We want a robot bartender that sits on the counter in hotel bars and casino lounges and pours wine in front of the guests. It should look like a scorpion: the arm is the tail, rising from a lit body with a face and six legs. It has to see, hear and answer people, and no cable may show along the arm. Guests will lean in and bump it, and staff wipe it down every night. Count on 100 a year.

The arm has to carry 5 kg, gripper included, anywhere out to 650 mm from its own centre line. The everyday job is a full 750 ml bottle, 75 mm across and 1.3 kg, often wet, put back within 1 mm of the same spot. If the power fails, the bottle may not sag more than 100 mm, and it must not be dropped. Body and legs have to fit 600 mm of counter width and 500 mm of depth. Keep it under 18 kg so two people can set it up easily. Rooms get to 35 °C. Each bar gets a steel plate in the counter with five M5 threads on a 110 mm circle. A control box underneath gives us 24 V, and the station may draw 380 W. The tool end must be the standard ISO 9409-1-50-4-M6 flange, so customers can fit other tools.

We'd like to build it for under $9,000, with tooling spread over three years. We're a small machine-building shop with two people on assembly, and there's money for one or two moulding tools, not for a whole set.

---

**What a bottle at arm's length asks**

Three loads size the arm. The first is 5 kg at the flange with the arm stretched. The second is the daily one: 0.9 kg of gripper and a 1.3 kg bottle held 213 mm beyond the flange. The third is a power failure in the first state. Guests stand within reach, so the controller holds the tool to 1 m/s.

Pouring means tilting the bottle about any horizontal line while its neck stays over the glass. A SCARA arm reaches 650 mm with two 325 mm links, but has no tilt and would need more joints at its far end. A gantry needs a frame over the counter. A six-axis arm does it directly, and it is already a tail.

From shoulder to elbow is 289.5 mm, from elbow to wrist 351 mm and from wrist to flange 123 mm, so the flange reaches 764 mm from the shoulder axis. The elbow is cranked by 77.5 mm and the wrist by 76 mm, so the links fold past each other.

**Torque, joint by joint**

My estimate for the stretched arm with 5 kg, still to be measured, is 81 N m at J2, 42 at J3 and 9 at J5. J1 turns about the vertical, so for it the 81 N m is a tilting moment on bearing and foot. J4 sees the payload at most 123 mm off its line, 5 × 9.81 × 0.123 = 6 N m. J6 sees only the load's offset from its own axis.

Planetary gears are cheaper, but 5 arcmin of play at a bottle 960 mm out is 1.4 mm, over the 1 mm allowed. I take 100:1 strain wave gears with an encoder on each output. Three sizes serve six joints:

- J1 and J2: 64 N m rated, 107 peak. The motor gives 0.8 × 100 × 0.8 = 64.
- J3 and J4: 43 rated, 70 peak.
- J5 and J6: 14 rated, 36 peak.

One size throughout would simplify stock, but would hang a 64 N m drive at the wrist, where 9 is needed, and J2 would carry it.

J2 is the compromise. Five kilograms at full stretch exceed its rating, so continuous work with 5 kg stays within about 764 × 64 / 81 = 604 mm of its axis, if every lever shortens alike. With the upper arm level the elbow stays far out, and the limit lies nearer. Gripper and bottle ask 19.5 N m where 5 kg ask 37.5, so the total at full stretch is about 63 N m, only just inside the rating. On estimated weights that is too little margin, so the bottle too needs a larger J2 drive.

**A drive that is finished on the bench**

Two assemblers can't align gears inside a casting. Each drive is therefore a cartridge with gear, crossed roller bearing, frameless motor, brake, encoders and board. It is run in first and then screwed into its link. Cases and flanges are turned from 6061-T6, with centring seats. Their play lets the wave generator run 0.015 mm off centre, of 0.02 allowed; whether a good lathe holds that must be measured.

The large cartridge is held by twelve M3 screws on an 81 mm circle. At 2.5 kN each and a friction of 0.15 they hold 12 × 2,500 × 0.15 × 0.0405 = 182 N m. A turned aluminium band covers the screw heads.

**When the power goes**

Spring-closed brakes sit on the motor shafts, where 1.3, 0.5 and 0.25 N m become 130, 50 and 25 N m through the gears. Brakes on the outputs would need those full torques in the same barrel. Closed at speed, the large brake slips at an estimated 162 N m. That is above its gear's repeated peak but below the 191 N m allowed in an emergency stop.

**Hollow links from a foundry**

The links are curved, closed and cranked. Milling them from solid wastes most of the block, and die-casting tools for six shapes exceed the tooling money. Sand casting in A356 needs only patterns and cores. It asks for walls of about 4 mm, up to 2 mm of stock on machined faces, and windows that carry the cores and later give access to screws and plugs. Taken as a 90 mm barrel with a 51 mm window cut in it, the upper arm sees about 7 MPa at 81 N m. Doubled for a slipping brake and tripled for notches, that is 42 MPa, half the yield of even untreated A356. Casting sets the wall, not strength. Printed nylon lids snap into the windows, so no screws show on the links.

At the counter, 81 N m puts 81 / (2.5 × 0.055) = 0.6 kN on the worst M5 bolt.

**Wires through the joints**

A 10 mm steel tube with a 7 mm bore runs through each drive. Two 2.2 mm supply leads and a 1.6 mm bus cable lie abreast in it, 6.2 mm wide. Plugs for the supply would not pass, so those leads are threaded with ferrules on and pushed into terminals. At J6 four thin leads lie in a coil of ten turns, so a full turn of the joint pulls at neither end. There are no hard stops; software limits the twist.

Each drive board lies on a thermal pad against an aluminium bridge, which leads its heat into the motor case.

**Holding a wet bottle**

Two parallelogram fingers keep the jaws parallel. A pneumatic gripper would need air at the bar. A servo turns a self-locking Tr6×1 screw that pulls a yoke with 550 N, so the grip stays without current. Each crank takes 275 N at 14.1 mm, and the jaw's lever is 54.8 mm: 71 N, or about 51 N after friction. With wet silicone at 0.25 the two jaws hold 25 N, against 13 N of bottle. Open, the jaw tips stand 96 mm apart and pass the 75 mm bottle.

Knuckles and fingers are milled; the flat links and frames are laser cut. Four spring contacts between flange and gripper bring power and bus, so changing tools leaves no plug hanging.

**The scorpion's body**

The body carries no arm load. It hangs on the base by four M4 screws. This is where the moulding money goes: printing takes about 100 machine hours a body, or 30,000 hours in three years, so two moulded ABS halves cost less. Smaller covers, the mouth and the eye ring are printed.

The computer, with its own fan, stands on a bent tray. Air enters through slots in the belly and leaves round the collar. The screen is the eye, the camera looks out of a fin, and a ring of lamps shines through 70 slots round the mouth.

The legs are bought jointed hose with printed roots and claws. Rigid legs could break when bumped; these give way and are posed again. Their claws end some 28 mm above the counter.

**Building and repairing it**

Work goes outward from the base: cartridge, band, output piece, next link, with the leads threaded each time. The wrist gets its two drives and the tool flange on the bench, and is then hung on the forearm. Gripper and body shell are built separately and come last; computer, screen and lamps then go in through the mouth. To change a drive, open the lids, unscrew the next link, warm the band off and undo the cartridge. J1's plugs are reached only from under the foot, and the shoulder's screws lie behind the collar, so for that drive the robot comes off the counter and the body off the base first. The shrunk band makes this slower than a sliding one would.

**Check against the brief**

- Reach 650 mm: met, 764 mm from the shoulder axis to the flange.
- 5 kg everywhere out to 650 mm: missed for continuous work, which ends at 0.6 m at best. Farther out it may pass through, or stand on the brake. J3 has almost no margin either, 42 of 43 N m. All this counts the load at the flange. Held in the jaws, 4.1 kg puts 4.1 × 9.81 × 0.319 = 13 N m on J5, which with gripper and hand is over its 14, and takes the stretched J3 to about 51, past its rating and the 50 of its brake. So heavy loads must sit close to the flange. A rule doesn't hold up a slipping arm: before release J3 needs the large drive, whose brake holds 130 N m, J5 the medium one, and J2 a new, larger size. All three need wider castings, and their added weight must go into the torques of J2 and J3.
- Bottle grip: calculated at twice the weight; wet friction to be tested. That covers a 1 g jolt; how hard the brakes stop the bottle in a power failure must be worked out. A 4.1 kg load, 40 N, slips from wet jaws, so the gripper needs a stronger servo.
- Return within 1 mm: to be tested. One step of a 17-bit encoder is 0.05 mm at the bottle.
- Sag under 100 mm: to be tested. I estimate 5° at J2, which is 84 mm at the bottle. J3 and J5 sink too, and 1.4° at J3 uses up the 16 mm left. Their share must be worked out, and faster brakes fitted if it is larger. With 5 kg J3's brake has less in hand, 50 against 42 N m, so it is tested too.
- Counter space 600 × 500 mm: met, about 531 × 410 mm, without the cable plugs.
- Mass under 18 kg: estimated at 16.2 kg (arm 13.4, gripper and body 2.8), to be weighed. A tenth more would still pass, but would leave only 0.2 kg for the stronger drives, their wider castings, the stronger gripper servo and the sensor, if the robot carries it. A large drive at J3 and a medium one at J5 alone add about 0.8 kg. Even if the estimate holds, 1.0 kg is then left for J2's larger drive and the rest; whether that is enough, or weight must be saved elsewhere, must still be worked out.
- 24 V: met, no supply in the robot is higher. 380 W: to be tested. Lifting at J2 takes 81 × 1 / 0.764 = 106 W at the speed limit. The feeds are laid out for 16 + 2 A, or 432 W, so the controller must cap the draw.
- Counter plate and tool flange: met, with five 5.5 mm holes on 110 mm, and four M6 on 50 mm round a 31.5 mm recess.
- No cable along the arm: met, all leads run inside it.
- Seeing, hearing and answering: camera, microphone, loudspeaker and computer are fitted; to be tested in a noisy bar.
- 35 °C rooms: to be tested, with computer and J2 the hottest.
- Nightly wiping: to be tested. Lids and vents are not sealed, so a damp cloth only.
- Bumps: missed for the arm. The legs yield; stopping the arm by motor current is to be tested. That acts only after the blow, and at 1 m/s a glass bottle can injure a face. Before release the robot needs a safety-rated sensor that holds the arm to 0.25 m/s while guests are near and stops it short of one who leans in, at the price of slow and interrupted pours. A stop from 1 m/s takes 0.5 s, in which the bottle and a guest at a brisk 1.6 m/s close 0.25 + 0.8 = 1.05 m; from 0.25 m/s, braked as hard, they close 0.22 m. The sensor's delay comes on top, so the distance is to be tested. Which sensor tells a leaning guest from the moving arm, where it sits and how it slows the drives safely must still be worked out.
- 100 a year with two assemblers: not shown. It takes about two robots, or twelve drives, a week; the hours must be timed on the first ones.
- $9,000: not costed. Castings, three drive sizes, printed covers and a single pair of mouldings serve it. The stronger drives, one of them a fourth size, their wider castings, the stronger gripper servo and the sensor work against it, so it must be costed with them. None of these changes is in the model yet: it still has the three drive sizes as first assigned, their narrower castings, the weaker gripper servo and no such sensor.

design.py (build123d, millimetres) builds the pieces and their assembly, and ends with product, the parts list, where each made piece names the folder of its shop programs. Its other words: bodies: what moves as one, the first standing still; joins: how the copies of a body hold; joints: a tree, each at 0 in the pose drawn; stops: copies that meet at the end of a range; loops: pins that close a linkage; couples: gears, screws, belts and cables; cables: drawn only; order: each copy with the way it comes from, and how far; show: about six seconds of the product at work; stands: false if it is held, hung or bolted down; mounted: what a wall, door or bench holds; yearly: how many are made in a year; spec: the ratings, loads, sizes and flows of such a product; drives: what moves each axis; tools: tool points with their payload. Part 1 of 4:

FILE: design.py
"""Bartender robot: a six-axis arm with a bottle gripper on a lit body with six legs."""

import math
from collections import defaultdict, namedtuple
from dataclasses import dataclass
from functools import cache

from build123d import *


# ---------------------------------------------------------------- axes
SHOULDER_HEIGHT = 267  # mounting face to J2
UPPER_ARM_RISE, UPPER_ARM_LEAN = 284.5, 53.5  # J2 to J3
ELBOW_OFFSET, FOREARM_LENGTH = 77.5, 342.5  # J3 to the J4 line, and along it to J5
WRIST_OFFSET, FLANGE_DISTANCE = 76, 97  # J5 to the J6 line, and along it to the flange
POSE = (25, -9, -56, 211, 14.5, -88)  # pouring; at zero the upper arm stands, forearm and flange point down
RANGES = ((-360, 360), (-118, 120), (-225, 11), (-360, 360), (-97, 180), (-360, 360))
JOINT_SPEED, GRIP_SPEED, RATIO, PAYLOAD = 180, 7, 100, 5
J1_SEAT, J2_SEAT, J3_SEAT, J4_SEAT, J5_SEAT, J6_SEAT = 122, 46, 54, 136, 16, 35  # where each band begins, along its axis

# ---------------------------------------------------------------- joint cartridges
# z = 0 is the face that seats on the link; the output looks up and the motor hangs below.
SKIRT, SPLINE_Z, MOUNT_FLANGE = 3.2, 6, 8  # the gear case overlaps the motor case; the rigid ring's back; the bolting flange
BAND_WALL, PILOT, EDGE = 1.2, 2, 0.4  # EDGE: lead-in of every turned seat
BAND_MARK, MARK_ANGLES = (3, 0.3), (0, 205, 300, 0, 0, 0)  # the dot on the large and medium bands, which shows: diameter, depth; where it stands round each joint
FRONT_WALL, FRONT_BEARING, REAR_BEARING = 8, (25, 37, 7), (15, 24, 5)  # 6805 and 6802
CAP_THICK, CAP_SPIGOT, WAVE_SPRING, WAVE_FREE = 7.5, 3, 0.9, 1.5  # the wave spring's height: fitted and free
SHAFT_BORE, SHAFT_NOSE, BRAKE_SEAT, RING_SEAT, GENERATOR_PCD = 11, 14, 14, 13, 19.5
BRAKE_D, BRAKE_DISC, BRAKE_PCD, CAP_LIP = 44, 32, 38, (46, 2.5)  # the lip on the rear cap centres the brake inside it and the encoder bridge round it
BRAKE_HUB, DISC, DISC_PLAY = (17, 21, 9), (1.6, 2.2, 4), 0.1  # the square hub: across flats, across corners, its end from the cap; a disc: from the cap, thickness, pitch of two
LEAD_HOLE, LEAD_RADIUS, LEAD_ANGLE, LEAD_SLOT = 4.8, 22.1, 60, 3  # way of the motor's leads through the rear cap; they are laid in by the slot, with their plug on
TUBE_SHOULDER, RING_BACK, AIR_GAP, BRIDGE_BACK, THERMAL_PAD = 3.6, 6, 0.7, 12, 0.5  # the first, second and fourth are measured from the back of the brake
READER, READER_SUNK, TUBE_BEARING = (12, 32, 1.5), 1, (9, 14, 3)  # bore, outside, width
BRIDGE_D, BRIDGE_PCD, BRIDGE_SEAT, WINDOW = 59.5, 53, 16, (16.5, 20, 4.5)  # the screws' heads lie this far from the cap; window: inner radius, width, corner
BOARD_D, BOARD_HOLE, BOARD_PCD, PCB = 59, 9, 51, 1.6
INLET_PINS, INLET_LEGS, PIN_POCKET = 13.1, (3.1, 11), (6, 3, 2.3)  # XT30PW-M: its pins and legs behind its mouth, the legs' pitch; the room under them: for the pins, for a leg, depth
MOTOR_PLUG, BRAKE_PLUG, SENSOR_PLUG = 25, 25.5, 19.5  # the radii at which sockets hang under the board, in the bridge's windows
Port = namedtuple("Port", "x y high turn poles")  # the mouth of a socket that lies on a board, the way that it looks, and how far its poles are apart
POWER_IN, POWER_ON, TOOL_POWER = Port(-3.2, 13.2, 2.6, 0, 5), Port(12, 0, 2.8, 180, 6), Port(-16.5, 0, 1.3, 0, 4.5)
BUS_IN, BUS_ON, TOOL_IN = Port(22, -11, 1.5, 0, 0), Port(-6.4, 0, 1.5, 0, 1), Port(7, 0, 1, 180, 0)
POWER_LEAD, TOOL_LEAD, BUS_LEAD, MOTOR_LEAD, LEAD_PITCH = 2.2, 1, 1.6, 1.8, 2  # diameters; in a cable tube the two poles lie each side of the bus
TOOL_PITCH, COIL, GRIP_SQUEEZE, GRIP_SLIT = 1.5, (2.4, 8, 10), 0.3, 0.2  # J6's four leads: their pitch in grips and plug; their coil's radius, pitch and turns
ARM_LEADS = ((-LEAD_PITCH, POWER_LEAD), (0, BUS_LEAD), (LEAD_PITCH, POWER_LEAD))  # where each lies in its grip, and its diameter
TOOL_LEADS = tuple(((k - 1.5) * TOOL_PITCH, TOOL_LEAD) for k in range(4))
TUBE_D, TUBE_BORE, TUBE_COLLAR, FLANGE_BORE = 10, 7, (12, 2), 13
BUSH_HOLE, TUBE_BUSH, BASE_BUSH = 8, 5, 20  # the cable bushes' hole and their lengths
FLANGE_THICK, RING_PROUD, RING_SPIGOT, LINK_SPIGOT = 4, 0.5, (16, 1.5), (18, 3)
SEAL_CORD, SEAL_GROOVE, LIP_SEAL = 1.5, (2, 1.15), 3  # the O-ring round the motor case; the width of the lip seal on the cable tube
DOWEL = 3
SLIP, SLIDE, PRESS, SHRUNK = 0.03, 0.1, 0.02, 0.09  # on the diameter: the play of a pilot and of a long seat, the interference of a pin or hub and of a band that goes on warm
CLOSE, BOND = 0.01, 0.02  # the play of a pilot that centres gear, rotor or encoder, and of a bonded bearing
# The front bearing is bonded on a mandrel that centres it on the case's spigot. The plays of that spigot, the shaft's nose, the rear cap and the rear bearing
# then let the wave generator run 0.015 at most off the rigid ring's axis, of the 0.02 that the gear allows.


@dataclass(frozen=True)
class Size:
    name: str
    barrel: float  # link and band diameter
    band: float  # band width
    gear: int  # strain wave frame size
    rated: float  # the lesser of the gear's average load and the motor's torque at 80 % efficiency
    peak: float  # the gear's repeated peak
    spline: tuple  # rigid ring: diameter, width, bolt circle
    cup: tuple  # flexible cup: pitch diameter, length, boss, bore, bolt circle
    cup_screws: tuple  # thread, length, count
    bearing: tuple  # crossed roller bearing: diameter, width, roller circle
    nose: float  # gear case diameter
    mount_pcd: float
    out_pcd: float
    out_screw: float
    screws: tuple  # in the bolting flange, in the rigid ring and on the output
    motor: tuple  # stator diameter, stack, length over windings, stator bore, rotor bore
    case: float  # motor case diameter
    cap: tuple  # rear cap: diameter, bolt circle
    torque: float  # of the motor
    motor_grams: tuple  # stator, windings, rotor
    brake: tuple  # slip torque, length, discs

    cup_z = property(lambda s: SPLINE_Z + s.cup[1])
    ring_z = property(lambda s: s.cup_z + s.bearing[1] + RING_PROUD)
    out_z = property(lambda s: s.ring_z + FLANGE_THICK)
    out_d = property(lambda s: s.bearing[2] - 1.5)
    wall_z = property(lambda s: SPLINE_Z - FRONT_WALL)
    stack_z = property(lambda s: s.wall_z - 1 - (s.motor[2] - s.motor[1]) / 2)
    cap_z = property(lambda s: s.wall_z - s.motor[2] - 2.5)
    brake_z = property(lambda s: s.cap_z - CAP_THICK)
    encoder_z = property(lambda s: s.brake_z - s.brake[1])
    bridge_z = property(lambda s: s.encoder_z - BRIDGE_BACK)
    board_z = property(lambda s: s.bridge_z - THERMAL_PAD)
    tube_z = property(lambda s: s.bridge_z + 0.2)
    collar_z = property(lambda s: s.ring_z + RING_SPIGOT[1])
    tube_top = property(lambda s: s.collar_z + TUBE_COLLAR[1])


# The screws in the torque path are class 12.9. At 2.5 kN on an M3 in aluminium, 2.8 on an M3 and 5 on an M4 in steel, and a friction of 0.15,
# the bolting flanges hold 182, 83 and 75 N m, the rigid rings 186, 121 and 66, and the outputs 185, 108 and 49; the small cup's M3, steel on steel at 4.2 kN, hold 43.
# At rest the brakes hold 130, 50 and 25 N m without the gear's friction, against the 81, 42 and 9 of the stretched arm with its payload.
# Slipping, they put 162, 62 and 31 N m on the gears: under the repeated peak, or for the large gear under the 191 that it takes in an emergency stop.
LARGE = Size("Large", 90, 37, 20, 64, 107, (70, 7.5, 62), (50.8, 28.8, 32, 16, 24), (5, 10, 8), (70, 14, 50), 74, 81, 38, 4, (12, 16, 13), (60, 16, 25, 43, 33), 72, (71, 65.5), 0.8, (130, 69, 77), (1.3, 18, 2))
MEDIUM = Size("Medium", 84, 38, 17, 43, 70, (60, 6.5, 54), (43.2, 27.9, 27, 12.5, 19), (5, 10, 6), (62, 14, 43), 66, 74, 32, 4, (6, 12, 9), (50, 18, 26, 35, 26), 62, (59.5, 54.5), 0.54, (95, 43, 60), (0.5, 14, 1))
SMALL = Size("Small", 75, 32, 14, 14, 36, (50, 6, 44), (35.6, 24.5, 23, 12.5, 17), (3, 8, 8), (52, 12, 34.5), 56, 66.5, 26, 3, (6, 8, 9), (50, 8, 16, 35, 26), 60, (59.5, 54.5), 0.25, (40, 43, 33), (0.25, 10, 1))
SIZES = (LARGE, LARGE, MEDIUM, MEDIUM, SMALL, SMALL)
HUB_D, HUB_HIGH, HUB_FLOOR, HUB_SCREWS = 80, 16, 5, 12  # the base hub takes the shoulder's radial screws, 0.8 kN each with the brakes of J1 and J2 both slipping
HUB_DOWEL, HUB_LEDGE = (70, 8), (64, 5)  # the dowel's circle and its depth in the hub; the bore and thickness of the shoulder's ledge, which stands on the hub
TOOL_D, TOOL_THICK, TOOL_PCD, TOOL_BORE, TOOL_PILOT, TOOL_DOWEL = 63, 7.5, 50, 31.5, 6, 6  # ISO 9409-1-50-4-M6; the 63 pilot stands as far proud as the 31.5 recess is deep
TOOL_HIGH = FLANGE_DISTANCE - J6_SEAT - SMALL.ring_z
TOOL_FLOOR, TOOL_LEDGE, TOOL_BOARD_D, TOOL_BOARD_HOLE, TOOL_BOARD_PCD, TOOL_SCREW_PCD = 4, 7.2, 46, 11, 39.5, 54
CONTACT_D, CONTACT_PITCH, CONTACT_AT = 7, 2.54, (0, 11.5)  # four spring contacts take 24 V and the bus across the flange
CONTACT_KEY, SERVO_SOCKET = (3, 4.5), (7, 3.5, 4)  # the contact block's key: width, reach; the socket in the servo's back
TOOL_PLUG_ANGLE, TOOL_PLUG_Z, TOOL_PLUG = 160, 6.2, (8, 4.5, 10, 8)  # M8 socket: thread, its length, head, height

# ---------------------------------------------------------------- links
SKIN, WALL, STOCK, BAND_GAP = 4, 3.5, 2, 1  # cast outer wall, inner walls, machining stock, gap from a band to the next link
RING_LONG, PLATE, CORE_PRINT = 12, 5, 30  # the ring that holds a cartridge, the plate that its output carries
LID_WALL, LID_GAP, LID_LEDGE = 2.2, 0.4, 3.5
HOOK, CATCH, REBATE, PRY = (9, 1.3, 0.7), 2.7, (1.2, 3), 6  # hook: width, thickness, barb; the depth of its catch, the rebate under that; the notch for a blade
FOOT_D, FOOT_THICK, FOOT_PCD, FOOT_BOLTS, COLUMN_D = 126, 8, 110, 5, 94
PAD_Y, PAD_LOW, FRONT_PAD, REAR_PAD = 50, 14, (44, 82), (52, 44)  # flats for the body and the sockets: width, height
PAD_SCREWS, PAD_CABLE_Z = [(x, z) for x in (-12, 12) for z in (52, 72)], 62
ARM_INLET, COMPUTER_INLET = (-14, 28), (14, 28)  # with a key's room between them
ARM_SOCKET, COMPUTER_SOCKET = (16, 10, 20, 15), (12, 10, 16, 13)  # an M16 and an M12, so that neither takes the other's plug: thread, its length, head, height
COVER_SCREW_Z, COVER_SCREW_ANGLES = 115, (60, 120)  # between the screws of J1

# A rib spans from (x, h) to (x, h), then: half its thickness, how full it is at each end, and the y, z and roll of its plane.
SHOULDER_MOUTH = J1_SEAT + LARGE.band + BAND_GAP - SHOULDER_HEIGHT
SHOULDER_RIBS = (
    (45, SHOULDER_MOUTH, -45, SHOULDER_MOUTH, 45), (45, -96, -45, -96, 45), (45, -86, -45, -86, 45), (45, -74, -45, -70, 45), (38, -60, -48, -46, 45, 2, 2.15),
    (32, -51, -53, -12, 45, 2, 2.3), (30, -46, -54, 20, 45, 2, 2.3), (33, -45, -22, 41, 45), (37, -45, 10, 45, 45), (42, -45, 34, 45, 45),
    (J2_SEAT + STOCK, -45, J2_SEAT + STOCK, 45, 45))
UPPER_MOUTH = J2_SEAT + LARGE.band + BAND_GAP
UPPER_ARM_RIBS = (
    (UPPER_MOUTH, 45, UPPER_MOUTH, -45, 45), (86, 45, 98, -45, 45), (88, 45, 130, -45, 45, 2, 2.3), (89, 47, 134, -14, 45, 2.3, 2.8),
    (89, 53, 135, 50, 44, 3, 2.8), (88, 59, 137, 120, 42, 2.3, 2.6), (82, 63, 130, 158, 41, 2, 2.2), (64, 63, 84, 155, 41), (34, 62, 60, 152, 41),
    (-28, 58, 51, 151, 41), (-31, 95, 51, 154, 42), (-32, 150, 52, 164, 42, 2, 2, -2), (-38, 185, 46, 195, 42, 2, 2, -7),
    (-57, 226, 6, 229, 41, 2, 2, -18), (-79, 268, -12, 240, 43, 2.1, 2, -38), (-56, 315, 8, 242.5, 42, 2, 2, -50),
    (0, 327, 30, 242.5, 42, 2, 2, -UPPER_ARM_LEAN), (36, 326.5, 44, 242.5, 42, 2, 2, -UPPER_ARM_LEAN),
    (J3_SEAT + STOCK, 326.5, J3_SEAT + STOCK, 242.5, 42, 2, 2, -UPPER_ARM_LEAN))
ELBOW_MOUTH, ELBOW_DROP = J3_SEAT + MEDIUM.band + BAND_GAP, 88  # the cross barrel lies this far along the J4 line
ELBOW_LEG, ELBOW_ROLL = math.hypot(ELBOW_OFFSET, ELBOW_DROP), 180 - math.degrees(math.atan2(ELBOW_OFFSET, ELBOW_DROP))
ELBOW_RIBS = tuple((*rib[:7], -ELBOW_OFFSET, -ELBOW_DROP, ELBOW_ROLL + rib[7] * (180 - ELBOW_ROLL)) for rib in (
    (ELBOW_MOUTH, 42 - ELBOW_LEG, ELBOW_MOUTH, -42 - ELBOW_LEG, 42, 2, 2, 0), (95, 42 - ELBOW_LEG, 106, -42 - ELBOW_LEG, 42, 2, 2, 0),
    (96, 42 - ELBOW_LEG, 136, -42 - ELBOW_LEG, 42, 2, 2.3, 0), (97, -73, 139, -128, 42, 2.3, 2.8, 0), (97, -60, 138, -60, 41, 3, 2.8, 0),
    (95, -45, 135, 8, 41, 2.3, 2.7, 0), (88, -40, 124, 46, 41, 2, 2.2, 0), (70, -41, 82, 42, 41, 2, 2, 0.1), (44, -40, 58, 40, 41, 2, 2, 0.6),
    (-4, -39, 46, 39, 42, 2, 2, 1), (-42, -32, 42, 41, 42, 2, 2, 1), (-42, 16, 42, 44, 42, 2, 2, 1), (-42, 38, 42, 47, 42, 2, 2, 1),
    (-42, J4_SEAT + STOCK - ELBOW_DROP, 42, J4_SEAT + STOCK - ELBOW_DROP, 42, 2, 2, 1)))
FOREARM_TOP, FOREARM_MOUTH = FOREARM_LENGTH - J4_SEAT - MEDIUM.band - BAND_GAP, -(J5_SEAT + SMALL.band + BAND_GAP)
FOREARM_RIBS = (
    (42, FOREARM_TOP, -42, FOREARM_TOP, 42), (42, 158, -42, 159, 42), (42, 146, -42, 149, 42), (41, 126, -43, 140, 42, 2.2, 2),
    (2, 122, -47, 131, 41, 3, 2), (-28, 112, -59, 117, 40.5, 3.1, 2.1), (-42, 83, -72, 86, 39.5, 3.1, 2.3), (-48, 54, -82, 46, 38.5, 3, 2.7),
    (-54, 39.5, -89, -8, 37.5, 2.3, 2.8), (-53, 37.5, -87, -37.5, 37.5, 2, 2.3), (-51, 37.5, -60, -37.5, 37.5),
    (FOREARM_MOUTH, 37.5, FOREARM_MOUTH, -37.5, 37.5))
WRIST_RIBS = tuple((*rib, 0, 0, 90) for rib in (
    (-J5_SEAT - STOCK, 37.5, -J5_SEAT - STOCK, -37.5, 37.5, 2, 2), (-16, 37.5, -6, -37.5, 37.5, 2, 2), (-14, 37.5, 18, -37.5, 37.5, 2, 2),
    (-12, 37.5, 42, -37.5, 37.5, 2, 2.1), (-10, 38, 48, -22, 37.5, 2, 3), (-8, 40, 49, 20, 35.5, 2, 3.5), (-8, 50, 44, 54, 30, 2, 3.2),
    (-8, 66, 37, 74, 26, 2, 2.5), (-8, 86, 27, 89, 18, 2, 2)))
WRIST_BACK, WRIST_ROUND, WRIST_DRAFT = 30, 12, 0.7  # the J6 barrel's closed end; its swell at the parting

Lid = namedtuple("Lid", "ribs at out along long wide")  # a slot-shaped lid: the middle of its seat, outward, lengthwise
SHOULDER_LID = Lid(SHOULDER_RIBS, (-32, 0, -18), (-1, 0, 0), (0, 0, 1), 84, 58)
UPPER_LOWER_LID = Lid(UPPER_ARM_RIBS, (119, 0, 42), (1, 0, 0), (0, 0, 1), 144, 58)
UPPER_TOP_LID = Lid(UPPER_ARM_RIBS, (-43, -41, 268), (-1, 0, 0.2), (0.2, -0.45, 1), 72, 52)
ELBOW_LID = Lid(ELBOW_RIBS, (124, -ELBOW_OFFSET / 2, -ELBOW_DROP / 2), (1, 0, 0), (0, ELBOW_OFFSET, ELBOW_DROP), ELBOW_LEG + 54, 54)
FOREARM_INNER_LID = Lid(FOREARM_RIBS, (2, 0, 133), (0.15, 0, -1), (1, 0, 0.15), 54, 49)
FOREARM_OUTER_LID = Lid(FOREARM_RIBS, (-76, 0, 16), (-1, 0, 0.1), (0.1, 0, 1), 78, 46)
WRIST_LID = Lid(WRIST_RIBS, (42.5, -6, 0), (1, -0.03, 0), (0.03, 1, 0), 68, 54)

# ---------------------------------------------------------------- gripper: z runs out from the flange, the fingers move along x
MOUNT_D, MOUNT_THICK, MOUNT_SEAT, MOUNT_SKIRT, MOUNT_BORE, MOUNT_FLOOR = 75, 10, 4, TOOL_PILOT - 0.5, 14, 3
LUG, LUG_SCREWS = (18.5, 34, 30.5), [(x, z) for x in (-29, 29) for z in (16, 26)]  # lug: inner x, outer x, top
GRIP_MOTOR, MOTOR_EARS, LEAD_SCREW, NUT_D = (36, 27), (44, 9, 3), (6, 1, 38), 10  # the servo's ears: pitch, width, thickness; screw: diameter, lead, length
NUT_PRESS = 0.04  # the lead nut's interference in the yoke
FRAME_GAP, FRAME_THICK, FRAME_NOTCH, PIN, PIN_PLAY = 23, 4, (23.5, 37), 4, 0.03  # the notch clears the servo
BUSH_D, SHORT_BUSH, LONG_BUSH = 6, 5, 10  # every pin runs in oiled bronze, and a long bush is each crank pin's roller
PIN_LONG, PIN_HEAD = 22, (7, 1.2)  # the fingers hang on two-piece pivot screws, with a flat head on each side
KNUCKLE_PIVOT, LINK_PIVOT, LINK_LONG, LINK_WIDE, LINK_THICK = Vector(35, 57.5), Vector(20, 69.5), 55, 10, 5
SHUT_ANGLE, STROKE_ANGLE = -4.5, 49  # lean of the links, outward from the tool axis, and their swing
CRANK, CRANK_ANGLE = 20, 225  # the knuckle's inner arm
KNUCKLE_THICK, FORK, TONGUE, KNUCKLE_BACK = 22.6, 11.4, 11, 57
YOKE_BLOCK, YOKE_WING, YOKE_UNDER = 17, 26, 5
BAR_GAP, BAR_BACK, BAR_FROM, BAR_SCREWS, TIP_THICK, TIP_END = 1.5, 12, 133, (142, 154), 5, 166  # the bars stand apart, so that the liners take the grip
BOTTLE_D, BOTTLE_Z, JAW_WIDE, JAW_WALL, JAW_WRAP, JAW_TIP = 75, 213, 24, 4, (55, 42), 34
LINER, LINER_WIDE, LINER_ROOT, SQUEEZE = 6, 28, BAR_GAP + 1, 0.3
COVER_Y, COVER_WALL, COVER_EDGE, COVER_SLOT = 24, 2, 5, 53
COVER_OUTLINE = ((38, MOUNT_THICK), (50, 28), (55, 56), (55, 100))
COVER_SCREWS = [(side * x, z) for side in (-1, 1) for x, z in ((37, 24), (45, 43), (45, 78))]
FRAME_OUTLINE = ((LUG[1], MOUNT_THICK, 1), (44, 26, 8), (49, 42, 8), (49, 84, 6))

# ---------------------------------------------------------------- body; in the head's frame z runs out of the mouth and y is up
MOUTH_AT, HEAD_TILT = (0, -321, 125), 14
SHELL_WALL, RIM_D, RIM_LONG, COLLAR_TOP, COLLAR_BOTTOM, COLLAR_BORE = 2.5, 195, 57, 187, 52, 93.4
CONE_RIBS = tuple((r, z, -r, z, r, 2, 2, y) for z, r, y in ((-52, 94, 0), (-80, 93.5, 1), (-130, 90, 6), (-190, 78, 14), (-245, 62, 21), (-285, 45, 28), (-312, 28, 33)))
COLLAR_RIBS = tuple((wide / 2, z, -wide / 2, z, (back - front) / 2, 2, 2, (back + front) / 2) for z, wide, front, back in (
    (COLLAR_BOTTOM, 100, -52, 50), (75, 101, -66, 50.5), (120, 105, -124, 54), (152, 111, -116, 60), (175, 104, -68, 55), (COLLAR_TOP, 99, -54, 49.5)))
FIN_FRONT, FIN_CREST, FIN_FLARE, FIN_FOOT = -291, 22, 15, 150
FIN_TOP = ((-125, 174), (-170, 201), (-205, 219), (-245, 234), (FIN_FRONT, 244))
WINDOW_LOW, WINDOW_THICK, WINDOW_MARGIN, CAMERA, LENS, CAMERA_Z = 220, 2, 0.6, (14, 16), 10, 231.5
BULKHEAD, BULKHEAD_TOP, SEAM, SHELL_DRAFT, LUG_THICK, SLOTS = 4, 128, 0.3, 0.6, 4.4, 5
LAP, LAP_GAP = 2, 0.1  # the halves' lap joint, half a wall thick, and its room for the cement
CLAMP, CLAMP_OUTLINE = 5, ((21, 46, 4), (41, 70, 10), (41, BULKHEAD_TOP - 3, 6))  # the plate that spreads the four screws' pull over the bulkhead
VENTS, VENT, VENT_Z, VENT_ANGLE = 4, (24, 3), (94, 8), 165  # slots a side; length, width; lowest, pitch; round the collar
LEG_ROOTS, LEG_SPLAY, THIGH_BEADS = ((90, -211, 107), (74, -138, 104), (58, -78, 102)), 14, (2, 3, 3)
LEG_RISE, LEG_KNEE, SHIN_BEADS, BEAD, BEAD_PITCH, KNEE, KNEE_ARMS, CLAW = 8, 60, 3, 18, 23, 20, (30, 21), 27
HOSE_BALL, HOSE_MOUTH, HOSE_NECK, HOSE_BORE = 14, 13.3, 10, 6  # the snap-together joints of the legs
HOSE_GRIP = 0.2  # the interference of the root's ball and of the claw's socket with the bought hose
LEG_BALL, LEG_STEM, LEG_FLAT, LEG_SEAT = 22, 27, 9.5, 3  # the root's ball and how far the first joint lies from it
MOUTH_BORE, MOUTH_STEP, MOUTH_DEEP, MOUTH_RIBS, GRILLE = 159, 30, 54, 72, 10
EYE_D, EYE_HIGH, EYE_HOLE, SCREEN_D, DISPLAY = 126, 11, 92, 76, (82, 5)
MOUTH_SCREW, LAMP_RING, LAMP_Z, LAMP_PLUG_ANGLE, DIFFUSER = (48, 26), (165, 188), -30, 150, 2
TRAY_Z, TRAY_WIDE, TRAY_END, TRAY_FOOT, SHEET = 84, 66, -190, (36, 46), 2  # foot: width, lower edge
COMPUTER, COMPUTER_Y, COMPUTER_HOLES = (58, 87, 32), -142, (46, 76)
FAN, FAN_BORE, FAN_HUB, FAN_BLADES, FAN_LEAD_X = (40, 10), 38, 20, 7, -15  # the computer's fan: side, height
SPEAKER, SPEAKER_Y, SPEAKER_Z, MICROPHONE, SOUND_HOLE = (40, 5.5), -216, 22, (6, 5), 3
GLASS_AT = (72, -602)

# ================================================================ drawing aids
PITCH = {2.5: 0.45, 3: 0.5, 4: 0.7, 5: 0.8, 6: 1, 8: 1, 12: 1, 16: 1.5}
CLEAR = {2.5: 2.9, 3: 3.4, 4: 4.5, 5: 5.5, 6: 6.6}
UP, DOWN = (Align.CENTER, Align.CENTER, Align.MIN), (Align.CENTER, Align.CENTER, Align.MAX)
FLIP = Rot(180, 0, 0)
Holes = namedtuple("Holes", "places kind d depth sink", defaults=(0,))  # each place looks out of its hole; kind: drill, flat, ream, tap, tap through


def circle_of(pcd, count, z=0, start=0, under=False):
    return [Rot(0, 0, start + k * 360 / count) * Pos(pcd / 2, 0, z) * (FLIP if under else Location()) for k in range(count)]


def facing(at, out, along=None):
    return Plane(at, x_dir=along, z_dir=out).location


def placed(frame, patterns):
    return [h._replace(places=[frame * p for p in h.places]) for h in patterns]


def drill(patterns):
    """Cuts hole patterns into the part that is being built; a blind thread has its core hole three pitches deeper."""
    for h in patterns:
        with Locations(*h.places):
            Cylinder(h.d / 2, h.depth, align=DOWN, mode=Mode.SUBTRACT)
            if h.kind == "tap":
                Cylinder(core_drill(h.d) / 2, h.depth + 3 * PITCH[h.d], align=DOWN, mode=Mode.SUBTRACT)
            if h.sink:
                Cone(0, h.sink / 2, h.sink / 2, align=DOWN, mode=Mode.SUBTRACT)


def core_drill(d):
    return round(d - PITCH[d], 2)


def chamfered(corners):
    """Corners (diameter, z) or (diameter, z, chamfer) as points (radius, z)."""
    points, out = [Vector(c[0] / 2, c[1]) for c in corners], []
    for k, corner in enumerate(corners):
        ways = [(points[(k + step) % len(points)] - points[k]).normalized() * corner[2] for step in (-1, 1)] if len(corner) > 2 else [Vector()]
        out += [((points[k] + way).X, (points[k] + way).Y) for way in ways]
    return out


def half_section(corners):
    with BuildSketch(Plane.XZ) as section:
        with BuildLine():
            Polyline(chamfered(corners), close=True)
        make_face()
    return section.sketch


def turned(corners, holes=()):
    with BuildPart() as part:
        revolve(half_section(corners), Axis.Z)
        drill(holes)
    return part.part


def rounded(corners):
    """A flat outline through corners (x, y) or (x, y, radius)."""
    with BuildSketch(mode=Mode.PRIVATE) as outline:
        with BuildLine():
            Polyline([corner[:2] for corner in corners], close=True)
        make_face()
        for x, y, radius in (corner for corner in corners if len(corner) > 2):
            fillet(outline.vertices().sort_by_distance((x, y, 0))[0], radius)
    return outline.sketch


def both_sides(corners):
    return [*corners, *((-x, *rest) for x, *rest in reversed(corners))]


def polar(length, angle):
    return Vector(length, 0).rotate(Axis.Z, angle)


def sleeve(bore, outside, z0, z1):
    return turned([(bore, z0), (outside, z0), (outside, z1), (bore, z1)])


def eased(ribs, steps=4):
    """Close-set ribs along the cubic B-spline that the given ones steer."""
    ribs = [(*rib, *(2, 2, 0, 0, 0)[len(rib) - 5:]) for rib in ribs]
    ribs = [[2 * u - v for u, v in zip(ribs[0], ribs[1])], *ribs, [2 * u - v for u, v in zip(ribs[-1], ribs[-2])]]
    spots = [(k, i / steps) for k in range(len(ribs) - 3) for i in range(steps)] + [(len(ribs) - 4, 1)]
    return [[(a * (1 - t) ** 3 + b * (3 * t ** 3 - 6 * t * t + 4) + c * (1 + 3 * t + 3 * t * t - 3 * t ** 3) + d * t ** 3) / 6 for a, b, c, d in zip(*ribs[k:k + 4])] for k, t in spots]


def rib_points(ax, ah, bx, bh, half, full_a, full_b, y, z, roll):
    up, out = Vector(0, 0, 1).rotate(Axis.X, roll), Vector(0, 1, 0).rotate(Axis.X, roll)
    a, b, points = Vector(ax, y, z) + up * ah, Vector(bx, y, z) + up * bh, []
    for k in range(24):
        c, s = math.cos(k * math.pi / 12), math.sin(k * math.pi / 12)
        full = full_a if c > 0 else full_b
        r = (abs(c) ** full + abs(s) ** full) ** (-1 / full)
        points.append((a + b) / 2 + (a - b) * (r * c / 2) + out * (half * r * s))
    return points


@cache
def flow(ribs, wall=0):
    """One smooth solid through the ribs, or the room that lies a wall's thickness inside it."""
    net, wires = [rib_points(*rib) for rib in eased(ribs)], []
    for i, points in enumerate(net):
        middle = (points[0] + points[12]) / 2
        runs = [b - a for a, b in zip(net[i - 1], net[i + 1])] if 0 < i < len(net) - 1 else [(points[0] - middle).cross(points[6] - middle)] * 24
        normals = [(points[(k + 1) % 24] - points[k - 1]).cross(runs[k]).normalized() for k in range(24)]
        inward = -wall if normals[6].dot(points[6] - middle) > 0 else wall
        p = [point + normal * inward for point, normal in zip(points, normals)]
        a, b = ((p[k + 1] - p[k - 1]) * 0.505 for k in (0, 12))
        halves = ((p[:13], [a, b]), (p[12:] + p[:1], [b * 1.002, a * 1.002]))
        wires.append(Wire([Edge.make_spline(half, ways, parameters=list(range(13)), scale=False) for half, ways in halves]))
    return Solid.make_loft(wires)


# ================================================================ where the joints lie, each in the frame of the link that holds it
SEATS = (
    Pos(0, 0, J1_SEAT),
    facing((J2_SEAT, 0, 0), (1, 0, 0), (0, 0, -1)),
    facing((J3_SEAT, -UPPER_ARM_LEAN, UPPER_ARM_RISE), (1, 0, 0), (0, 0, -1)),
    facing((0, -ELBOW_OFFSET, -J4_SEAT), (0, 0, -1), (1, 0, 0)),
    facing((-J5_SEAT, 0, 0), (-1, 0, 0), (0, -1, 0)),
    facing((0, -WRIST_OFFSET, -J6_SEAT), (0, 0, -1), (0, 1, 0)))
# ... and in the frame of the link that its output carries
OUTPUTS = (
    Pos(0, 0, J1_SEAT - SHOULDER_HEIGHT),
    SEATS[1],
    facing((J3_SEAT, 0, 0), (1, 0, 0), (0, 0, -1)),
    facing((0, 0, FOREARM_LENGTH - J4_SEAT), (0, 0, -1), (1, 0, 0)),
    SEATS[4],
    facing((0, 0, FLANGE_DISTANCE - J6_SEAT), (0, 0, -1), (1, 0, 0)))
HEAD = Pos(MOUTH_AT) * Rot(90 - HEAD_TILT, 0, 0)


# ================================================================ joint cartridges
def mount_places(size, z=0, under=False):
    return circle_of(size.mount_pcd, size.screws[0], z, 180 / size.screws[0], under)


def mount_dowel(size, z=0, under=False):
    return circle_of(size.mount_pcd, 1, z, under=under)


def case_places(size, z, under=False):
    return circle_of(size.spline[2], size.screws[1], z, under=under)


def cup_places(size, z):
    return circle_of(size.cup[4], size.cup_screws[2], z, under=True)


def out_places(size, z, under=False):
    """The first place of the circle is the dowel's."""
    return circle_of(size.out_pcd, size.screws[2] + 1, z, under=under)[1:]


def out_dowel(size, z, under=False):
    return circle_of(size.out_pcd, 1, z, under=under)


def cap_places(size, z):
    return circle_of(size.cap[1], 3, z, LEAD_ANGLE + 15, under=True)


def brake_places(z):
    return circle_of(BRAKE_PCD, 3, z, under=True)


def bridge_places(z):
    return circle_of(BRIDGE_PCD, 3, z, under=True)


def board_places(z):
    return circle_of(BOARD_PCD, 3, z, 90, under=True)


def lead_place(z):
    return Rot(0, 0, LEAD_ANGLE) * Pos(LEAD_RADIUS, 0, z)


def gear_case_section(size):
    top, band_seat, cup_room = size.cup_z + PILOT, size.barrel - 2 * BAND_WALL + SHRUNK, size.cup[0] + 2.4
    return [(size.case + 0.1, 0, EDGE), (band_seat, 0, EDGE), (band_seat, MOUNT_FLANGE, EDGE), (size.nose, MOUNT_FLANGE), (size.nose, top, EDGE),
            (size.bearing[0], top, EDGE), (size.bearing[0], size.cup_z), (cup_room, size.cup_z, EDGE), (cup_room, SPLINE_Z + size.spline[1], EDGE),
            (size.spline[0], SPLINE_Z + size.spline[1]), (size.spline[0], SKIRT + 0.2, EDGE), (size.case + 0.1, SKIRT + 0.2)]


def gear_case_holes(size):
    return [Holes(case_places(size, SPLINE_Z + size.spline[1], True), "drill", CLEAR[3], size.cup[1] - size.spline[1]),
            Holes(mount_places(size, under=True), "drill", CLEAR[3], MOUNT_FLANGE), Holes(mount_dowel(size, under=True), "ream", DOWEL + SLIP, MOUNT_FLANGE)]


@cache
def make_gear_case(size):
    return turned(gear_case_section(size), gear_case_holes(size))


def seal_z():
    return SKIRT / 2 - 0.2


def motor_case_section(size):
    back, lip_z, stator, winding = size.cap_z - CAP_SPIGOT, size.wall_z + FRONT_BEARING[2], size.motor[0] + 0.05, size.motor[0] - 2.2
    spigot, outside, seat = size.spline[0] - CLOSE, size.case - SLIDE, FRONT_BEARING[1] + BOND
    return [(stator, back, EDGE), (outside, back, EDGE), (outside, SKIRT, EDGE), (spigot, SKIRT), (spigot, SPLINE_Z, EDGE), (FRONT_BEARING[1] - 4, SPLINE_Z),
            (FRONT_BEARING[1] - 4, lip_z), (seat, lip_z), (seat, size.wall_z, EDGE), (winding, size.wall_z), (winding, size.stack_z), (stator, size.stack_z)]


def motor_case_holes(size):
    through = size.spline[2] < size.motor[0]
    return [Holes(case_places(size, SPLINE_Z), "tap through" if through else "tap", 3, FRONT_WALL if through else 7.5), Holes(cap_places(size, size.cap_z - CAP_SPIGOT), "tap", 2.5, 7)]


@cache
def make_motor_case(size):
    with BuildPart() as case:
        revolve(half_section(motor_case_section(size)), Axis.Z)
        with BuildSketch(Plane.XZ):  # groove of the O-ring that keeps the grease in
            with Locations((size.case / 2, seal_z())):
                Rectangle(2 * SEAL_GROOVE[1], SEAL_GROOVE[0])
        revolve(axis=Axis.Z, mode=Mode.SUBTRACT)
        drill(motor_case_holes(size))
    return case.part


def shaft_seats(size):
    """Diameter, from, to: the front bearing, the rear bearing, the brake's hub and the wave generator."""
    nose_z, hub_z = size.wall_z + FRONT_BEARING[2] - 0.2, size.cap_z - REAR_BEARING[2] + 0.2
    return [(FRONT_BEARING[0] + 0.01, size.wall_z, nose_z), (REAR_BEARING[0] + 0.01, hub_z, size.cap_z), (BRAKE_SEAT + PRESS, size.encoder_z - 0.5, hub_z),
            (SHAFT_NOSE - CLOSE, nose_z, nose_z + 3)]


def shaft_section(size, stock=0):
    (front, _, nose_z), (rear, brake_z, _), (brake, ring_z, _), (nose, _, top) = ((d + stock, a, b) for d, a, b in shaft_seats(size))
    rotor, collar, rotor_z = size.motor[4] - SLIP, size.motor[4] + 2.5, size.stack_z + 2
    inner_ring = [(FRONT_BEARING[0] + 3.5, size.wall_z)] if collar == FRONT_BEARING[0] + 3.5 else [(collar, size.wall_z - 1.5), (FRONT_BEARING[0] + 3.5, size.wall_z - 1.5), (FRONT_BEARING[0] + 3.5, size.wall_z)]
    return [(SHAFT_BORE, ring_z - 2.5), (RING_SEAT - SLIP, ring_z - 2.5, 0.3), (RING_SEAT - SLIP, ring_z), (brake, ring_z, 0.25), (brake, brake_z), (rear, brake_z, 0.25), (rear, size.cap_z),
            (REAR_BEARING[0] + 2.6, size.cap_z), (REAR_BEARING[0] + 2.6, rotor_z - size.motor[1] - 4), (rotor, rotor_z - size.motor[1] - 4, EDGE), (rotor, rotor_z), (collar, rotor_z), *inner_ring,
            (front, size.wall_z), (front, nose_z, EDGE), (nose, nose_z), (nose, top, EDGE), (SHAFT_BORE, top)]


def generator_places(z):
    return circle_of(GENERATOR_PCD, 4, z)


def shaft_holes(size):
    return [Holes(generator_places(shaft_seats(size)[0][2]), "tap", 2.5, 6)]


@cache
def make_rotor_shaft(size):
    return turned(shaft_section(size), shaft_holes(size))


def rear_cap_section(size):
    """z = 0 is the face toward the motor."""
    floor, spigot, bore, (lip, high) = -REAR_BEARING[2] - WAVE_SPRING, size.motor[0] + 0.05 - CLOSE, BRAKE_HUB[0] + 1.5, CAP_LIP
    return [(bore, -CAP_THICK), (BRAKE_D + SLIP, -CAP_THICK), (BRAKE_D + SLIP, -CAP_THICK - high, 0.3), (lip, -CAP_THICK - high, 0.3), (lip, -CAP_THICK),
            (size.cap[0], -CAP_THICK, EDGE), (size.cap[0], -CAP_SPIGOT), (spigot, -CAP_SPIGOT), (spigot, 0, EDGE),
            (REAR_BEARING[1] + BOND, 0, EDGE), (REAR_BEARING[1] + BOND, floor), (bore, floor)]


def rear_cap_holes(size):
    return [Holes(cap_places(size, -CAP_THICK), "drill", CLEAR[2.5], CAP_THICK - CAP_SPIGOT), Holes(brake_places(-CAP_THICK) + bridge_places(-CAP_THICK), "tap through", 2.5, CAP_THICK),
            Holes([lead_place(-CAP_THICK - CAP_LIP[1]) * FLIP], "flat", LEAD_HOLE, CAP_THICK + CAP_LIP[1] + 0.3)]


@cache
def make_rear_cap(size):
    with BuildPart() as cap:
        revolve(half_section(rear_cap_section(size)), Axis.Z)
        drill(rear_cap_holes(size))
        with Locations(lead_place(0)):
            Box(size.cap[0] / 2, LEAD_SLOT, 3 * CAP_THICK, align=(Align.MIN, Align.CENTER, Align.CENTER), mode=Mode.SUBTRACT)
    return cap.part


READER_Z = -RING_BACK - AIR_GAP  # its front, from the back of the brake


def bridge_section(size):
    """z = 0 lies on the rear cap."""
    recess, back = READER_Z - READER[2] - size.brake[1], size.bridge_z - size.brake_z
    floor, bore, seat = recess + READER_SUNK, CAP_LIP[0] + SLIP, TUBE_BEARING[1] + CLOSE
    return [(seat, back, 0.3), (BRIDGE_D, back, EDGE), (BRIDGE_D, 0, EDGE), (bore, 0, 0.3), (bore, floor), (READER[1] + SLIP, floor, 0.3), (READER[1] + SLIP, recess), (seat, recess, 0.3)]


def bridge_windows():
    """For the motor's plug, the link capacitors, and the plugs of brake and encoder."""
    inner, wide, corner = WINDOW
    with BuildSketch(mode=Mode.PRIVATE) as windows:
        with PolarLocations(inner + wide / 2, 3, LEAD_ANGLE):
            RectangleRounded(wide, wide, corner)
    return windows.sketch


PIN_SLOT = [Vector(POWER_IN.x - INLET_PINS, -POWER_IN.y + y) for y in (-POWER_IN.poles / 2, PIN_POCKET[0])]  # from the outer pin into the capacitors' window
LEG_POCKETS = [(POWER_IN.x - INLET_LEGS[0], -POWER_IN.y + side * INLET_LEGS[1] / 2) for side in (-1, 1)]


def pin_slot():
    with BuildSketch(mode=Mode.PRIVATE) as slot:
        with Locations((PIN_SLOT[0] + PIN_SLOT[1]) / 2):
            SlotCenterToCenter((PIN_SLOT[1] - PIN_SLOT[0]).length, PIN_POCKET[0], rotation=90)
    return slot.sketch


def bridge_holes(size):
    back = size.bridge_z - size.brake_z
    return [Holes(bridge_places(back), "drill", CLEAR[2.5], -back), Holes(bridge_places(back), "flat", 4.8, -back - BRIDGE_SEAT), Holes(board_places(back), "tap", 2.5, 7),
            Holes([Pos(*at, back) * FLIP for at in LEG_POCKETS], "flat", *PIN_POCKET[1:])]


@cache
def make_encoder_bridge(size):
    """It stands over the brake on three legs, centres the encoder's reader and the cable tube's bearing, and leads the drive board's heat into the motor case."""
    with BuildPart() as bridge:
        revolve(half_section(bridge_section(size)), Axis.Z)
        extrude(bridge_windows(), amount=size.bridge_z - size.brake_z, mode=Mode.SUBTRACT)
        extrude(Pos(0, 0, size.bridge_z - size.brake_z) * pin_slot(), amount=PIN_POCKET[2], dir=(0, 0, 1), mode=Mode.SUBTRACT)
        drill(bridge_holes(size))
    return bridge.part


def thermal_pad_outline():
    with BuildSketch(mode=Mode.PRIVATE) as outline:
        Circle(BOARD_D / 2)
        Circle(TUBE_BEARING[1] / 2 + 0.5, mode=Mode.SUBTRACT)
        add(bridge_windows(), mode=Mode.SUBTRACT)
        add(pin_slot(), mode=Mode.SUBTRACT)
        with Locations(*LEG_POCKETS):
            Circle(PIN_POCKET[1] / 2, mode=Mode.SUBTRACT)
        with Locations(*[place.position for place in board_places(0)]):
            Circle(CLEAR[2.5] / 2, mode=Mode.SUBTRACT)
    return outline.sketch


@cache
def make_thermal_pad():
    """Filled silicone of 3 W/m K: the board's 5 W cross it with under 2 K."""
    with BuildPart() as pad:
        extrude(thermal_pad_outline(), amount=THERMAL_PAD)
    return pad.part


def tube_way(top):
    """The centre of a piece that lies on the output bearing: it is centred on the bearing's spigot, and lifts off over the cable tube and its plugs."""
    return [(FLANGE_BORE, top, 0.5), (FLANGE_BORE, RING_SPIGOT[1] + 0.2), (RING_SPIGOT[0] + SLIP, RING_SPIGOT[1] + 0.2), (RING_SPIGOT[0] + SLIP, 0, EDGE)]


def output_holes(size, thick):
    return [Holes(out_places(size, thick), "drill", CLEAR[size.out_screw], thick), Holes(out_dowel(size, thick), "ream", DOWEL + SLIP, thick)]


def output_flange_section(size):
    top = FLANGE_THICK + LINK_SPIGOT[1]
    return [(size.out_d, 0, EDGE), (size.out_d, FLANGE_THICK, EDGE), (LINK_SPIGOT[0] - SLIP, FLANGE_THICK), (LINK_SPIGOT[0] - SLIP, top, EDGE), *tube_way(top)]


@cache
def make_output_flange(size):
    return turned(output_flange_section(size), output_holes(size, FLANGE_THICK))


def hub_screw_places(radius):
    return [Rot(0, 0, (k + 0.5) * 360 / HUB_SCREWS) * facing((radius, 0, HUB_HIGH - 7), (1, 0, 0)) for k in range(HUB_SCREWS)]


def hub_dowel(z, under=False):
    return circle_of(HUB_DOWEL[0], 1, z, 180, under)


def base_hub_section():
    well = LARGE.out_pcd + 16
    return [(HUB_D - SLIP, 0, EDGE), (HUB_D - SLIP, HUB_HIGH, 1), (well, HUB_HIGH, EDGE), (well, HUB_FLOOR), *tube_way(HUB_FLOOR)]


def base_hub_holes():
    return [*output_holes(LARGE, HUB_FLOOR), Holes(hub_dowel(HUB_HIGH), "ream", DOWEL - PRESS, HUB_DOWEL[1]), Holes(hub_screw_places(HUB_D / 2), "tap", 4, 8.8)]


@cache
def make_base_hub():
    return turned(base_hub_section(), base_hub_holes())


def tool_screw_places(z):
    return circle_of(TOOL_SCREW_PCD, 4, z, 22.5)


def tool_board_places(z):
    return circle_of(TOOL_BOARD_PCD, 2, z, 90)


def tool_plug_place():
    return Rot(0, 0, TOOL_PLUG_ANGLE) * facing((SMALL.barrel / 2, 0, TOOL_PLUG_Z), (1, 0, 0))


def tool_body_section():
    mouth, floor, rim, well = SMALL.band + 0.6 - SMALL.ring_z, TOOL_HIGH - TOOL_THICK, TOOL_HIGH - TOOL_PILOT, SMALL.out_pcd + 7
    return [(SMALL.barrel - 6, 0), (SMALL.barrel - 6, mouth, EDGE), (SMALL.barrel, mouth, EDGE), (SMALL.barrel, rim, EDGE), (TOOL_D + SLIP, rim, EDGE), (TOOL_D + SLIP, floor),
            (TOOL_BOARD_D + 1, floor), (TOOL_BOARD_D + 1, TOOL_LEDGE), (well, TOOL_LEDGE), (well, TOOL_FLOOR), *tube_way(TOOL_FLOOR)]


def tool_body_holes():
    plug, floor = tool_plug_place(), TOOL_HIGH - TOOL_THICK
    return [*output_holes(SMALL, TOOL_FLOOR), Holes(tool_screw_places(floor), "tap", 3, 7.5), Holes(tool_board_places(TOOL_LEDGE), "tap through", 2.5, TOOL_LEDGE),
            Holes(circle_of(TOOL_BOARD_D + 6, 1, floor, TOOL_PLUG_ANGLE), "flat", 7, floor - TOOL_PLUG_Z),  # the socket's leads rise here to the board
            Holes([plug], "flat", 10.5, 0.5), Holes([plug], "tap", 8, 8.5)]


@cache
def make_tool_body():
    return turned(tool_body_section(), tool_body_holes())


def tool_flange_section():
    """z = 0 is the tool's face, ISO 9409-1-50-4-M6."""
    return [(0, -TOOL_THICK), (TOOL_D, -TOOL_THICK, EDGE), (TOOL_D, 0, EDGE), (0, 0)]


def tool_bolt_places(z):
    return circle_of(TOOL_PCD, 4, z)


def tool_dowel(z, under=False):
    return circle_of(TOOL_PCD, 1, z, 45, under)


def tool_flange_holes():
    return [Holes(tool_bolt_places(0), "tap through", 6, TOOL_THICK), Holes(tool_dowel(0), "ream", TOOL_DOWEL, TOOL_THICK),
            Holes(tool_screw_places(0), "drill", CLEAR[3], TOOL_THICK), Holes(tool_screw_places(0), "flat", 6, 3.5),
            Holes([Pos(*CONTACT_AT, -TOOL_PILOT)], "drill", CONTACT_D + 0.2, TOOL_THICK - TOOL_PILOT)]


@cache
def make_tool_flange():
    with BuildPart() as flange:
        revolve(half_section(tool_flange_section()), Axis.Z)
        revolve(half_section([(0, -TOOL_PILOT), (TOOL_BORE, -TOOL_PILOT), (TOOL_BORE, -EDGE), (TOOL_BORE + 2 * EDGE, 0), (0, 0)]), Axis.Z, mode=Mode.SUBTRACT)
        drill(tool_flange_holes())
    return flange.part

def tube_seats(size):
    """Diameter, from, to: the m5 seat of the bearing and the encoder's ring, and the body on which the lip seal runs."""
    shoulder = size.encoder_z - TUBE_SHOULDER
    return [(TUBE_BEARING[0] + 0.008, size.tube_z, shoulder), (TUBE_D, shoulder, size.collar_z)]


def tube_section(size, stock=0):
    (seat, back, shoulder), (body, _, collar_z) = ((d + stock, a, b) for d, a, b in tube_seats(size))
    return [(TUBE_BORE, back, EDGE), (seat, back, 0.2), (seat, shoulder), (body, shoulder, 0.25), (body, collar_z), (TUBE_COLLAR[0], collar_z), (TUBE_COLLAR[0], size.tube_top, 0.3), (TUBE_BORE, size.tube_top)]


@cache
def make_cable_tube(size):
    """Its collar stops on the output bearing, and its shoulder sets the output encoder's air gap."""
    return turned(tube_section(size), [Holes([Pos(0, 0, size.tube_top)], "flat", BUSH_HOLE, TUBE_BUSH)])


def band_section(size):
    bore = size.barrel - 2 * BAND_WALL
    return [(bore, 0, 0.3), (size.barrel, 0, 0.3), (size.barrel, size.band, 0.3), (bore, size.band)]


def band_marks(size):
    return [] if size is SMALL else [Holes([facing((size.barrel / 2, 0, size.band / 2), (1, 0, 0))], "flat", *BAND_MARK)]


@cache
def make_band(size):
    return turned(band_section(size), band_marks(size))


def round_board(outside, bore, screws, thread=2.5):
    with BuildPart() as board:
        with BuildSketch():
            Circle(outside / 2)
            Circle(bore / 2, mode=Mode.SUBTRACT)
            with Locations(*screws):
                Circle(thread / 2 + 0.1, mode=Mode.SUBTRACT)
        extrude(amount=PCB)
    return board.part


DRIVE_BOARD_SCREWS = [(p.position.X, -p.position.Y) for p in board_places(0)]
TOOL_BOARD_SCREWS = [(p.position.X, p.position.Y) for p in tool_board_places(0)]


@cache
def make_drive_board():
    return round_board(BOARD_D, BOARD_HOLE, DRIVE_BOARD_SCREWS)


@cache
def make_tool_board():
    return round_board(TOOL_BOARD_D, TOOL_BOARD_HOLE, TOOL_BOARD_SCREWS)


# ---------------------------------------------------------------- bought parts of a cartridge, drawn where they sit in it
@cache
def make_rigid_ring(size):
    top = SPLINE_Z + size.spline[1]
    return turned([(size.cup[0] + 0.1, SPLINE_Z), (size.spline[0], SPLINE_Z, 0.5), (size.spline[0], top, 0.5), (size.cup[0] + 0.1, top)], [Holes(case_places(size, top), "drill", 3.5, size.spline[1])])


CUP_BOSS = 3.5


@cache
def make_flexible_cup(size):
    (pitch, _, boss, bore, _), top, teeth = size.cup, size.cup_z, SPLINE_Z + size.spline[1]
    return turned([(pitch - 1.8, SPLINE_Z + 0.3), (pitch - 0.3, SPLINE_Z + 0.3), (pitch - 0.3, teeth), (pitch - 0.8, teeth + 0.5), (pitch - 0.8, top - 0.5, 1.5), (boss, top - 0.5), (boss, top), (bore, top),
                   (bore, top - CUP_BOSS), (boss, top - CUP_BOSS), (boss, top - 1), (pitch - 1.8, top - 1, 1.2)], [Holes(cup_places(size, top - CUP_BOSS), "drill", CLEAR[size.cup_screws[0]], CUP_BOSS)])


GENERATOR_TOP = SPLINE_Z + 6


@cache
def make_wave_generator(size):
    rim, race, boss_z, top = size.cup[0] - 2.1, size.cup[0] * 0.82, size.wall_z + FRONT_BEARING[2], GENERATOR_TOP
    return turned([(SHAFT_NOSE, boss_z), (FRONT_BEARING[0] + 3, boss_z), (FRONT_BEARING[0] + 3, SPLINE_Z + 0.6), (rim, SPLINE_Z + 0.6), (rim, top), (race + 2.4, top), (race + 2.4, top - 1),
                   (race - 2.4, top - 1), (race - 2.4, top), (SHAFT_NOSE, top)], [Holes(generator_places(top), "drill", CLEAR[2.5], top - boss_z)])


ROLLER = 2.2  # half the diagonal of the crossed rollers


@cache
def make_output_bearing_outer(size):
    (outside, wide, track), low = size.bearing, size.cup_z
    middle, top = low + wide / 2 - 1, low + wide
    return turned([(track + 0.5, low), (outside, low, 0.5), (outside, top, 0.5), (track + 0.5, top), (track + 0.5, middle + ROLLER), (track + 0.5 + 2 * ROLLER, middle), (track + 0.5, middle - ROLLER)],
                  [Holes(case_places(size, top), "drill", 3.5, wide), Holes(case_places(size, top), "flat", 6, 3.2)])


def output_bearing_holes(size):
    thread, long, _ = size.cup_screws
    return [Holes(out_places(size, size.ring_z), "tap through", size.out_screw, 8.5), Holes(cup_places(size, size.cup_z), "tap through", thread, long - CUP_BOSS + 1.5),
            Holes(out_dowel(size, size.ring_z), "ream", DOWEL - PRESS, 5)]


@cache
def make_output_bearing_inner(size):
    (_, wide, track), low, top, bore = size.bearing, size.cup_z, size.ring_z, TUBE_D + SLIP
    middle = low + wide / 2 - 1
    return turned([(bore, low - 2), (size.cup[3], low - 2), (size.cup[3], low), (track - 0.5, low), (track - 0.5, middle - ROLLER), (track, middle - ROLLER), (track + 2 * ROLLER, middle), (track, middle + ROLLER),
                   (track - 0.5, middle + ROLLER), (track - 0.5, top), (RING_SPIGOT[0], top), (RING_SPIGOT[0], top + RING_SPIGOT[1], 0.3), (bore, top + RING_SPIGOT[1])], output_bearing_holes(size))


@cache
def make_stator(size):
    outside, stack, _, bore, _ = size.motor
    with BuildPart() as stator:
        with BuildSketch(Plane.XY.offset(size.stack_z)):
            Circle(outside / 2)
            Circle(bore / 2, mode=Mode.SUBTRACT)
            with PolarLocations(bore / 2, 18):
                Rectangle(2.4, 1.2, mode=Mode.SUBTRACT)  # slot mouths
        extrude(amount=-stack)
    return stator.part


@cache
def make_windings(size):
    outside, stack, long, bore, _ = size.motor
    head = (long - stack) / 2
    with BuildPart() as windings:
        for z, way in ((size.stack_z, 1), (size.stack_z - stack, -1)):
            revolve(half_section([(bore + 2.6, z), (outside - 3.6, z), (outside - 3.6, z + way * head, 1.2), (bore + 2.6, z + way * head, 1.2)]), Axis.Z)
    return windings.part


@cache
def make_rotor(size):
    _, stack, _, gap, bore = size.motor
    with BuildPart() as rotor:
        with BuildSketch(Plane.XY.offset(size.stack_z + 2)):
            Circle(gap / 2 - 0.6)
            Circle(bore / 2, mode=Mode.SUBTRACT)
            with PolarLocations(gap / 2 - 0.6, 20):
                Rectangle(4, 0.5, mode=Mode.SUBTRACT)  # between the magnets
        extrude(amount=-stack - 4)
    return rotor.part


@cache
def make_ball_bearing_ring(bearing, outer):
    bore, outside, wide = bearing
    split = bore + 0.32 * (outside - bore)
    return turned([(split + 0.4, 0), (outside, 0, 0.3), (outside, wide, 0.3), (split + 0.4, wide)]) if outer else sleeve(bore, split, 0, wide)


@cache
def make_wave_spring():
    """At its free height: its crests reach into the rear cap and the bearing's outer ring, on which it presses."""
    sheet, wave = 0.25, (WAVE_FREE - 0.25) / 2
    edges = [Edge.make_spline([(r * math.cos(k * math.pi / 18), r * math.sin(k * math.pi / 18), wave + wave * math.cos(k * math.pi / 6)) for k in range(36)], periodic=True) for r in (9.6, 11.8)]
    with BuildPart() as spring:
        extrude(Face.make_surface_from_curves(*edges), amount=sheet, dir=(0, 0, 1))
    return spring.part


def disc_places(size):
    return [Pos(0, 0, -DISC[0] - k * DISC[2]) for k in range(size.brake[2])]


@cache
def make_brake_body(size):
    """z = 0 lies on the rear cap. Springs clamp the lined discs between armature and plates until the coil draws the armature back."""
    long, bore = size.brake[1], BRAKE_HUB[1] + 1
    with BuildPart() as brake:
        revolve(half_section([(bore, 0), (bore, -long), (BRAKE_D, -long, 0.5), (BRAKE_D, 0, 0.3)]), Axis.Z)
        with Locations(*disc_places(size)), Locations((0, 0, DISC_PLAY)):
            Cylinder(BRAKE_DISC / 2 + 0.5, DISC[1] + 2 * DISC_PLAY, align=DOWN, mode=Mode.SUBTRACT)
        drill([Holes(brake_places(-long), "drill", 2.7, long), Holes([lead_place(0)], "drill", 6, long)])
    return brake.part


def hub_square(play=0):
    flats, corners, _ = BRAKE_HUB
    with BuildSketch(mode=Mode.PRIVATE) as square:
        Rectangle(flats + play, flats + play)
        Circle(corners / 2 + play, mode=Mode.INTERSECT)
    return square.sketch


@cache
def make_brake_hub():
    """z = 0 lies on the rear cap. It is pressed on until its nose meets the rear bearing's inner ring."""
    flats, _, end = BRAKE_HUB
    with BuildPart() as hub:
        extrude(Pos(0, 0, -end) * hub_square(), amount=end - 0.5)
        with Locations((0, 0, -0.5)):
            Cylinder(flats / 2 - 0.1, CAP_THICK - REAR_BEARING[2] + 0.5, align=UP)
        Hole(BRAKE_SEAT / 2)
    return hub.part


@cache
def make_brake_disc():
    """It slides on the hub's square, so that the springs clamp both its faces and it runs free when they let go."""
    with BuildPart() as disc:
        with BuildSketch():
            Circle(BRAKE_DISC / 2)
            add(hub_square(SLIDE), mode=Mode.SUBTRACT)
        extrude(amount=-DISC[1])
    return disc.part


@cache
def make_motor_ring():
    """z = 0 is the back of the brake."""
    return turned([(RING_SEAT, -0.5), (RING_SEAT, -3), (21, -3), (21, -RING_BACK), (28, -RING_BACK), (28, -0.5)])


@cache
def make_output_ring():
    return sleeve(TUBE_BEARING[0] + SLIP, 19, -RING_BACK, -TUBE_SHOULDER)


@cache
def make_encoder_reader():
    return sleeve(*READER[:2], READER_Z - READER[2], READER_Z)


def seal_bore(size):
    return size.case - 2 * SEAL_GROOVE[1]


def free_seal_bore(size):
    """The next stock size under the groove's floor, on which the ring sits stretched."""
    return math.floor(seal_bore(size))


@cache
def make_seal(size):
    with BuildPart() as seal:
        Torus((free_seal_bore(size) + SEAL_CORD) / 2, SEAL_CORD / 2)
    return seal.part


@cache
def make_lip_seal():
    """It turns with the wave generator and keeps the grease out of the hollow shaft, away from brake and encoders."""
    return turned([(TUBE_D + 1, -LIP_SEAL), (SHAFT_NOSE + 0.2, -LIP_SEAL, 0.3), (SHAFT_NOSE + 0.2, 0), (SHAFT_NOSE - 1.6, 0), (SHAFT_NOSE - 1.6, 1 - LIP_SEAL), (TUBE_D + 1.6, 1 - LIP_SEAL), (TUBE_D + 0.8, -0.2), (TUBE_D - 0.3, -0.7)])
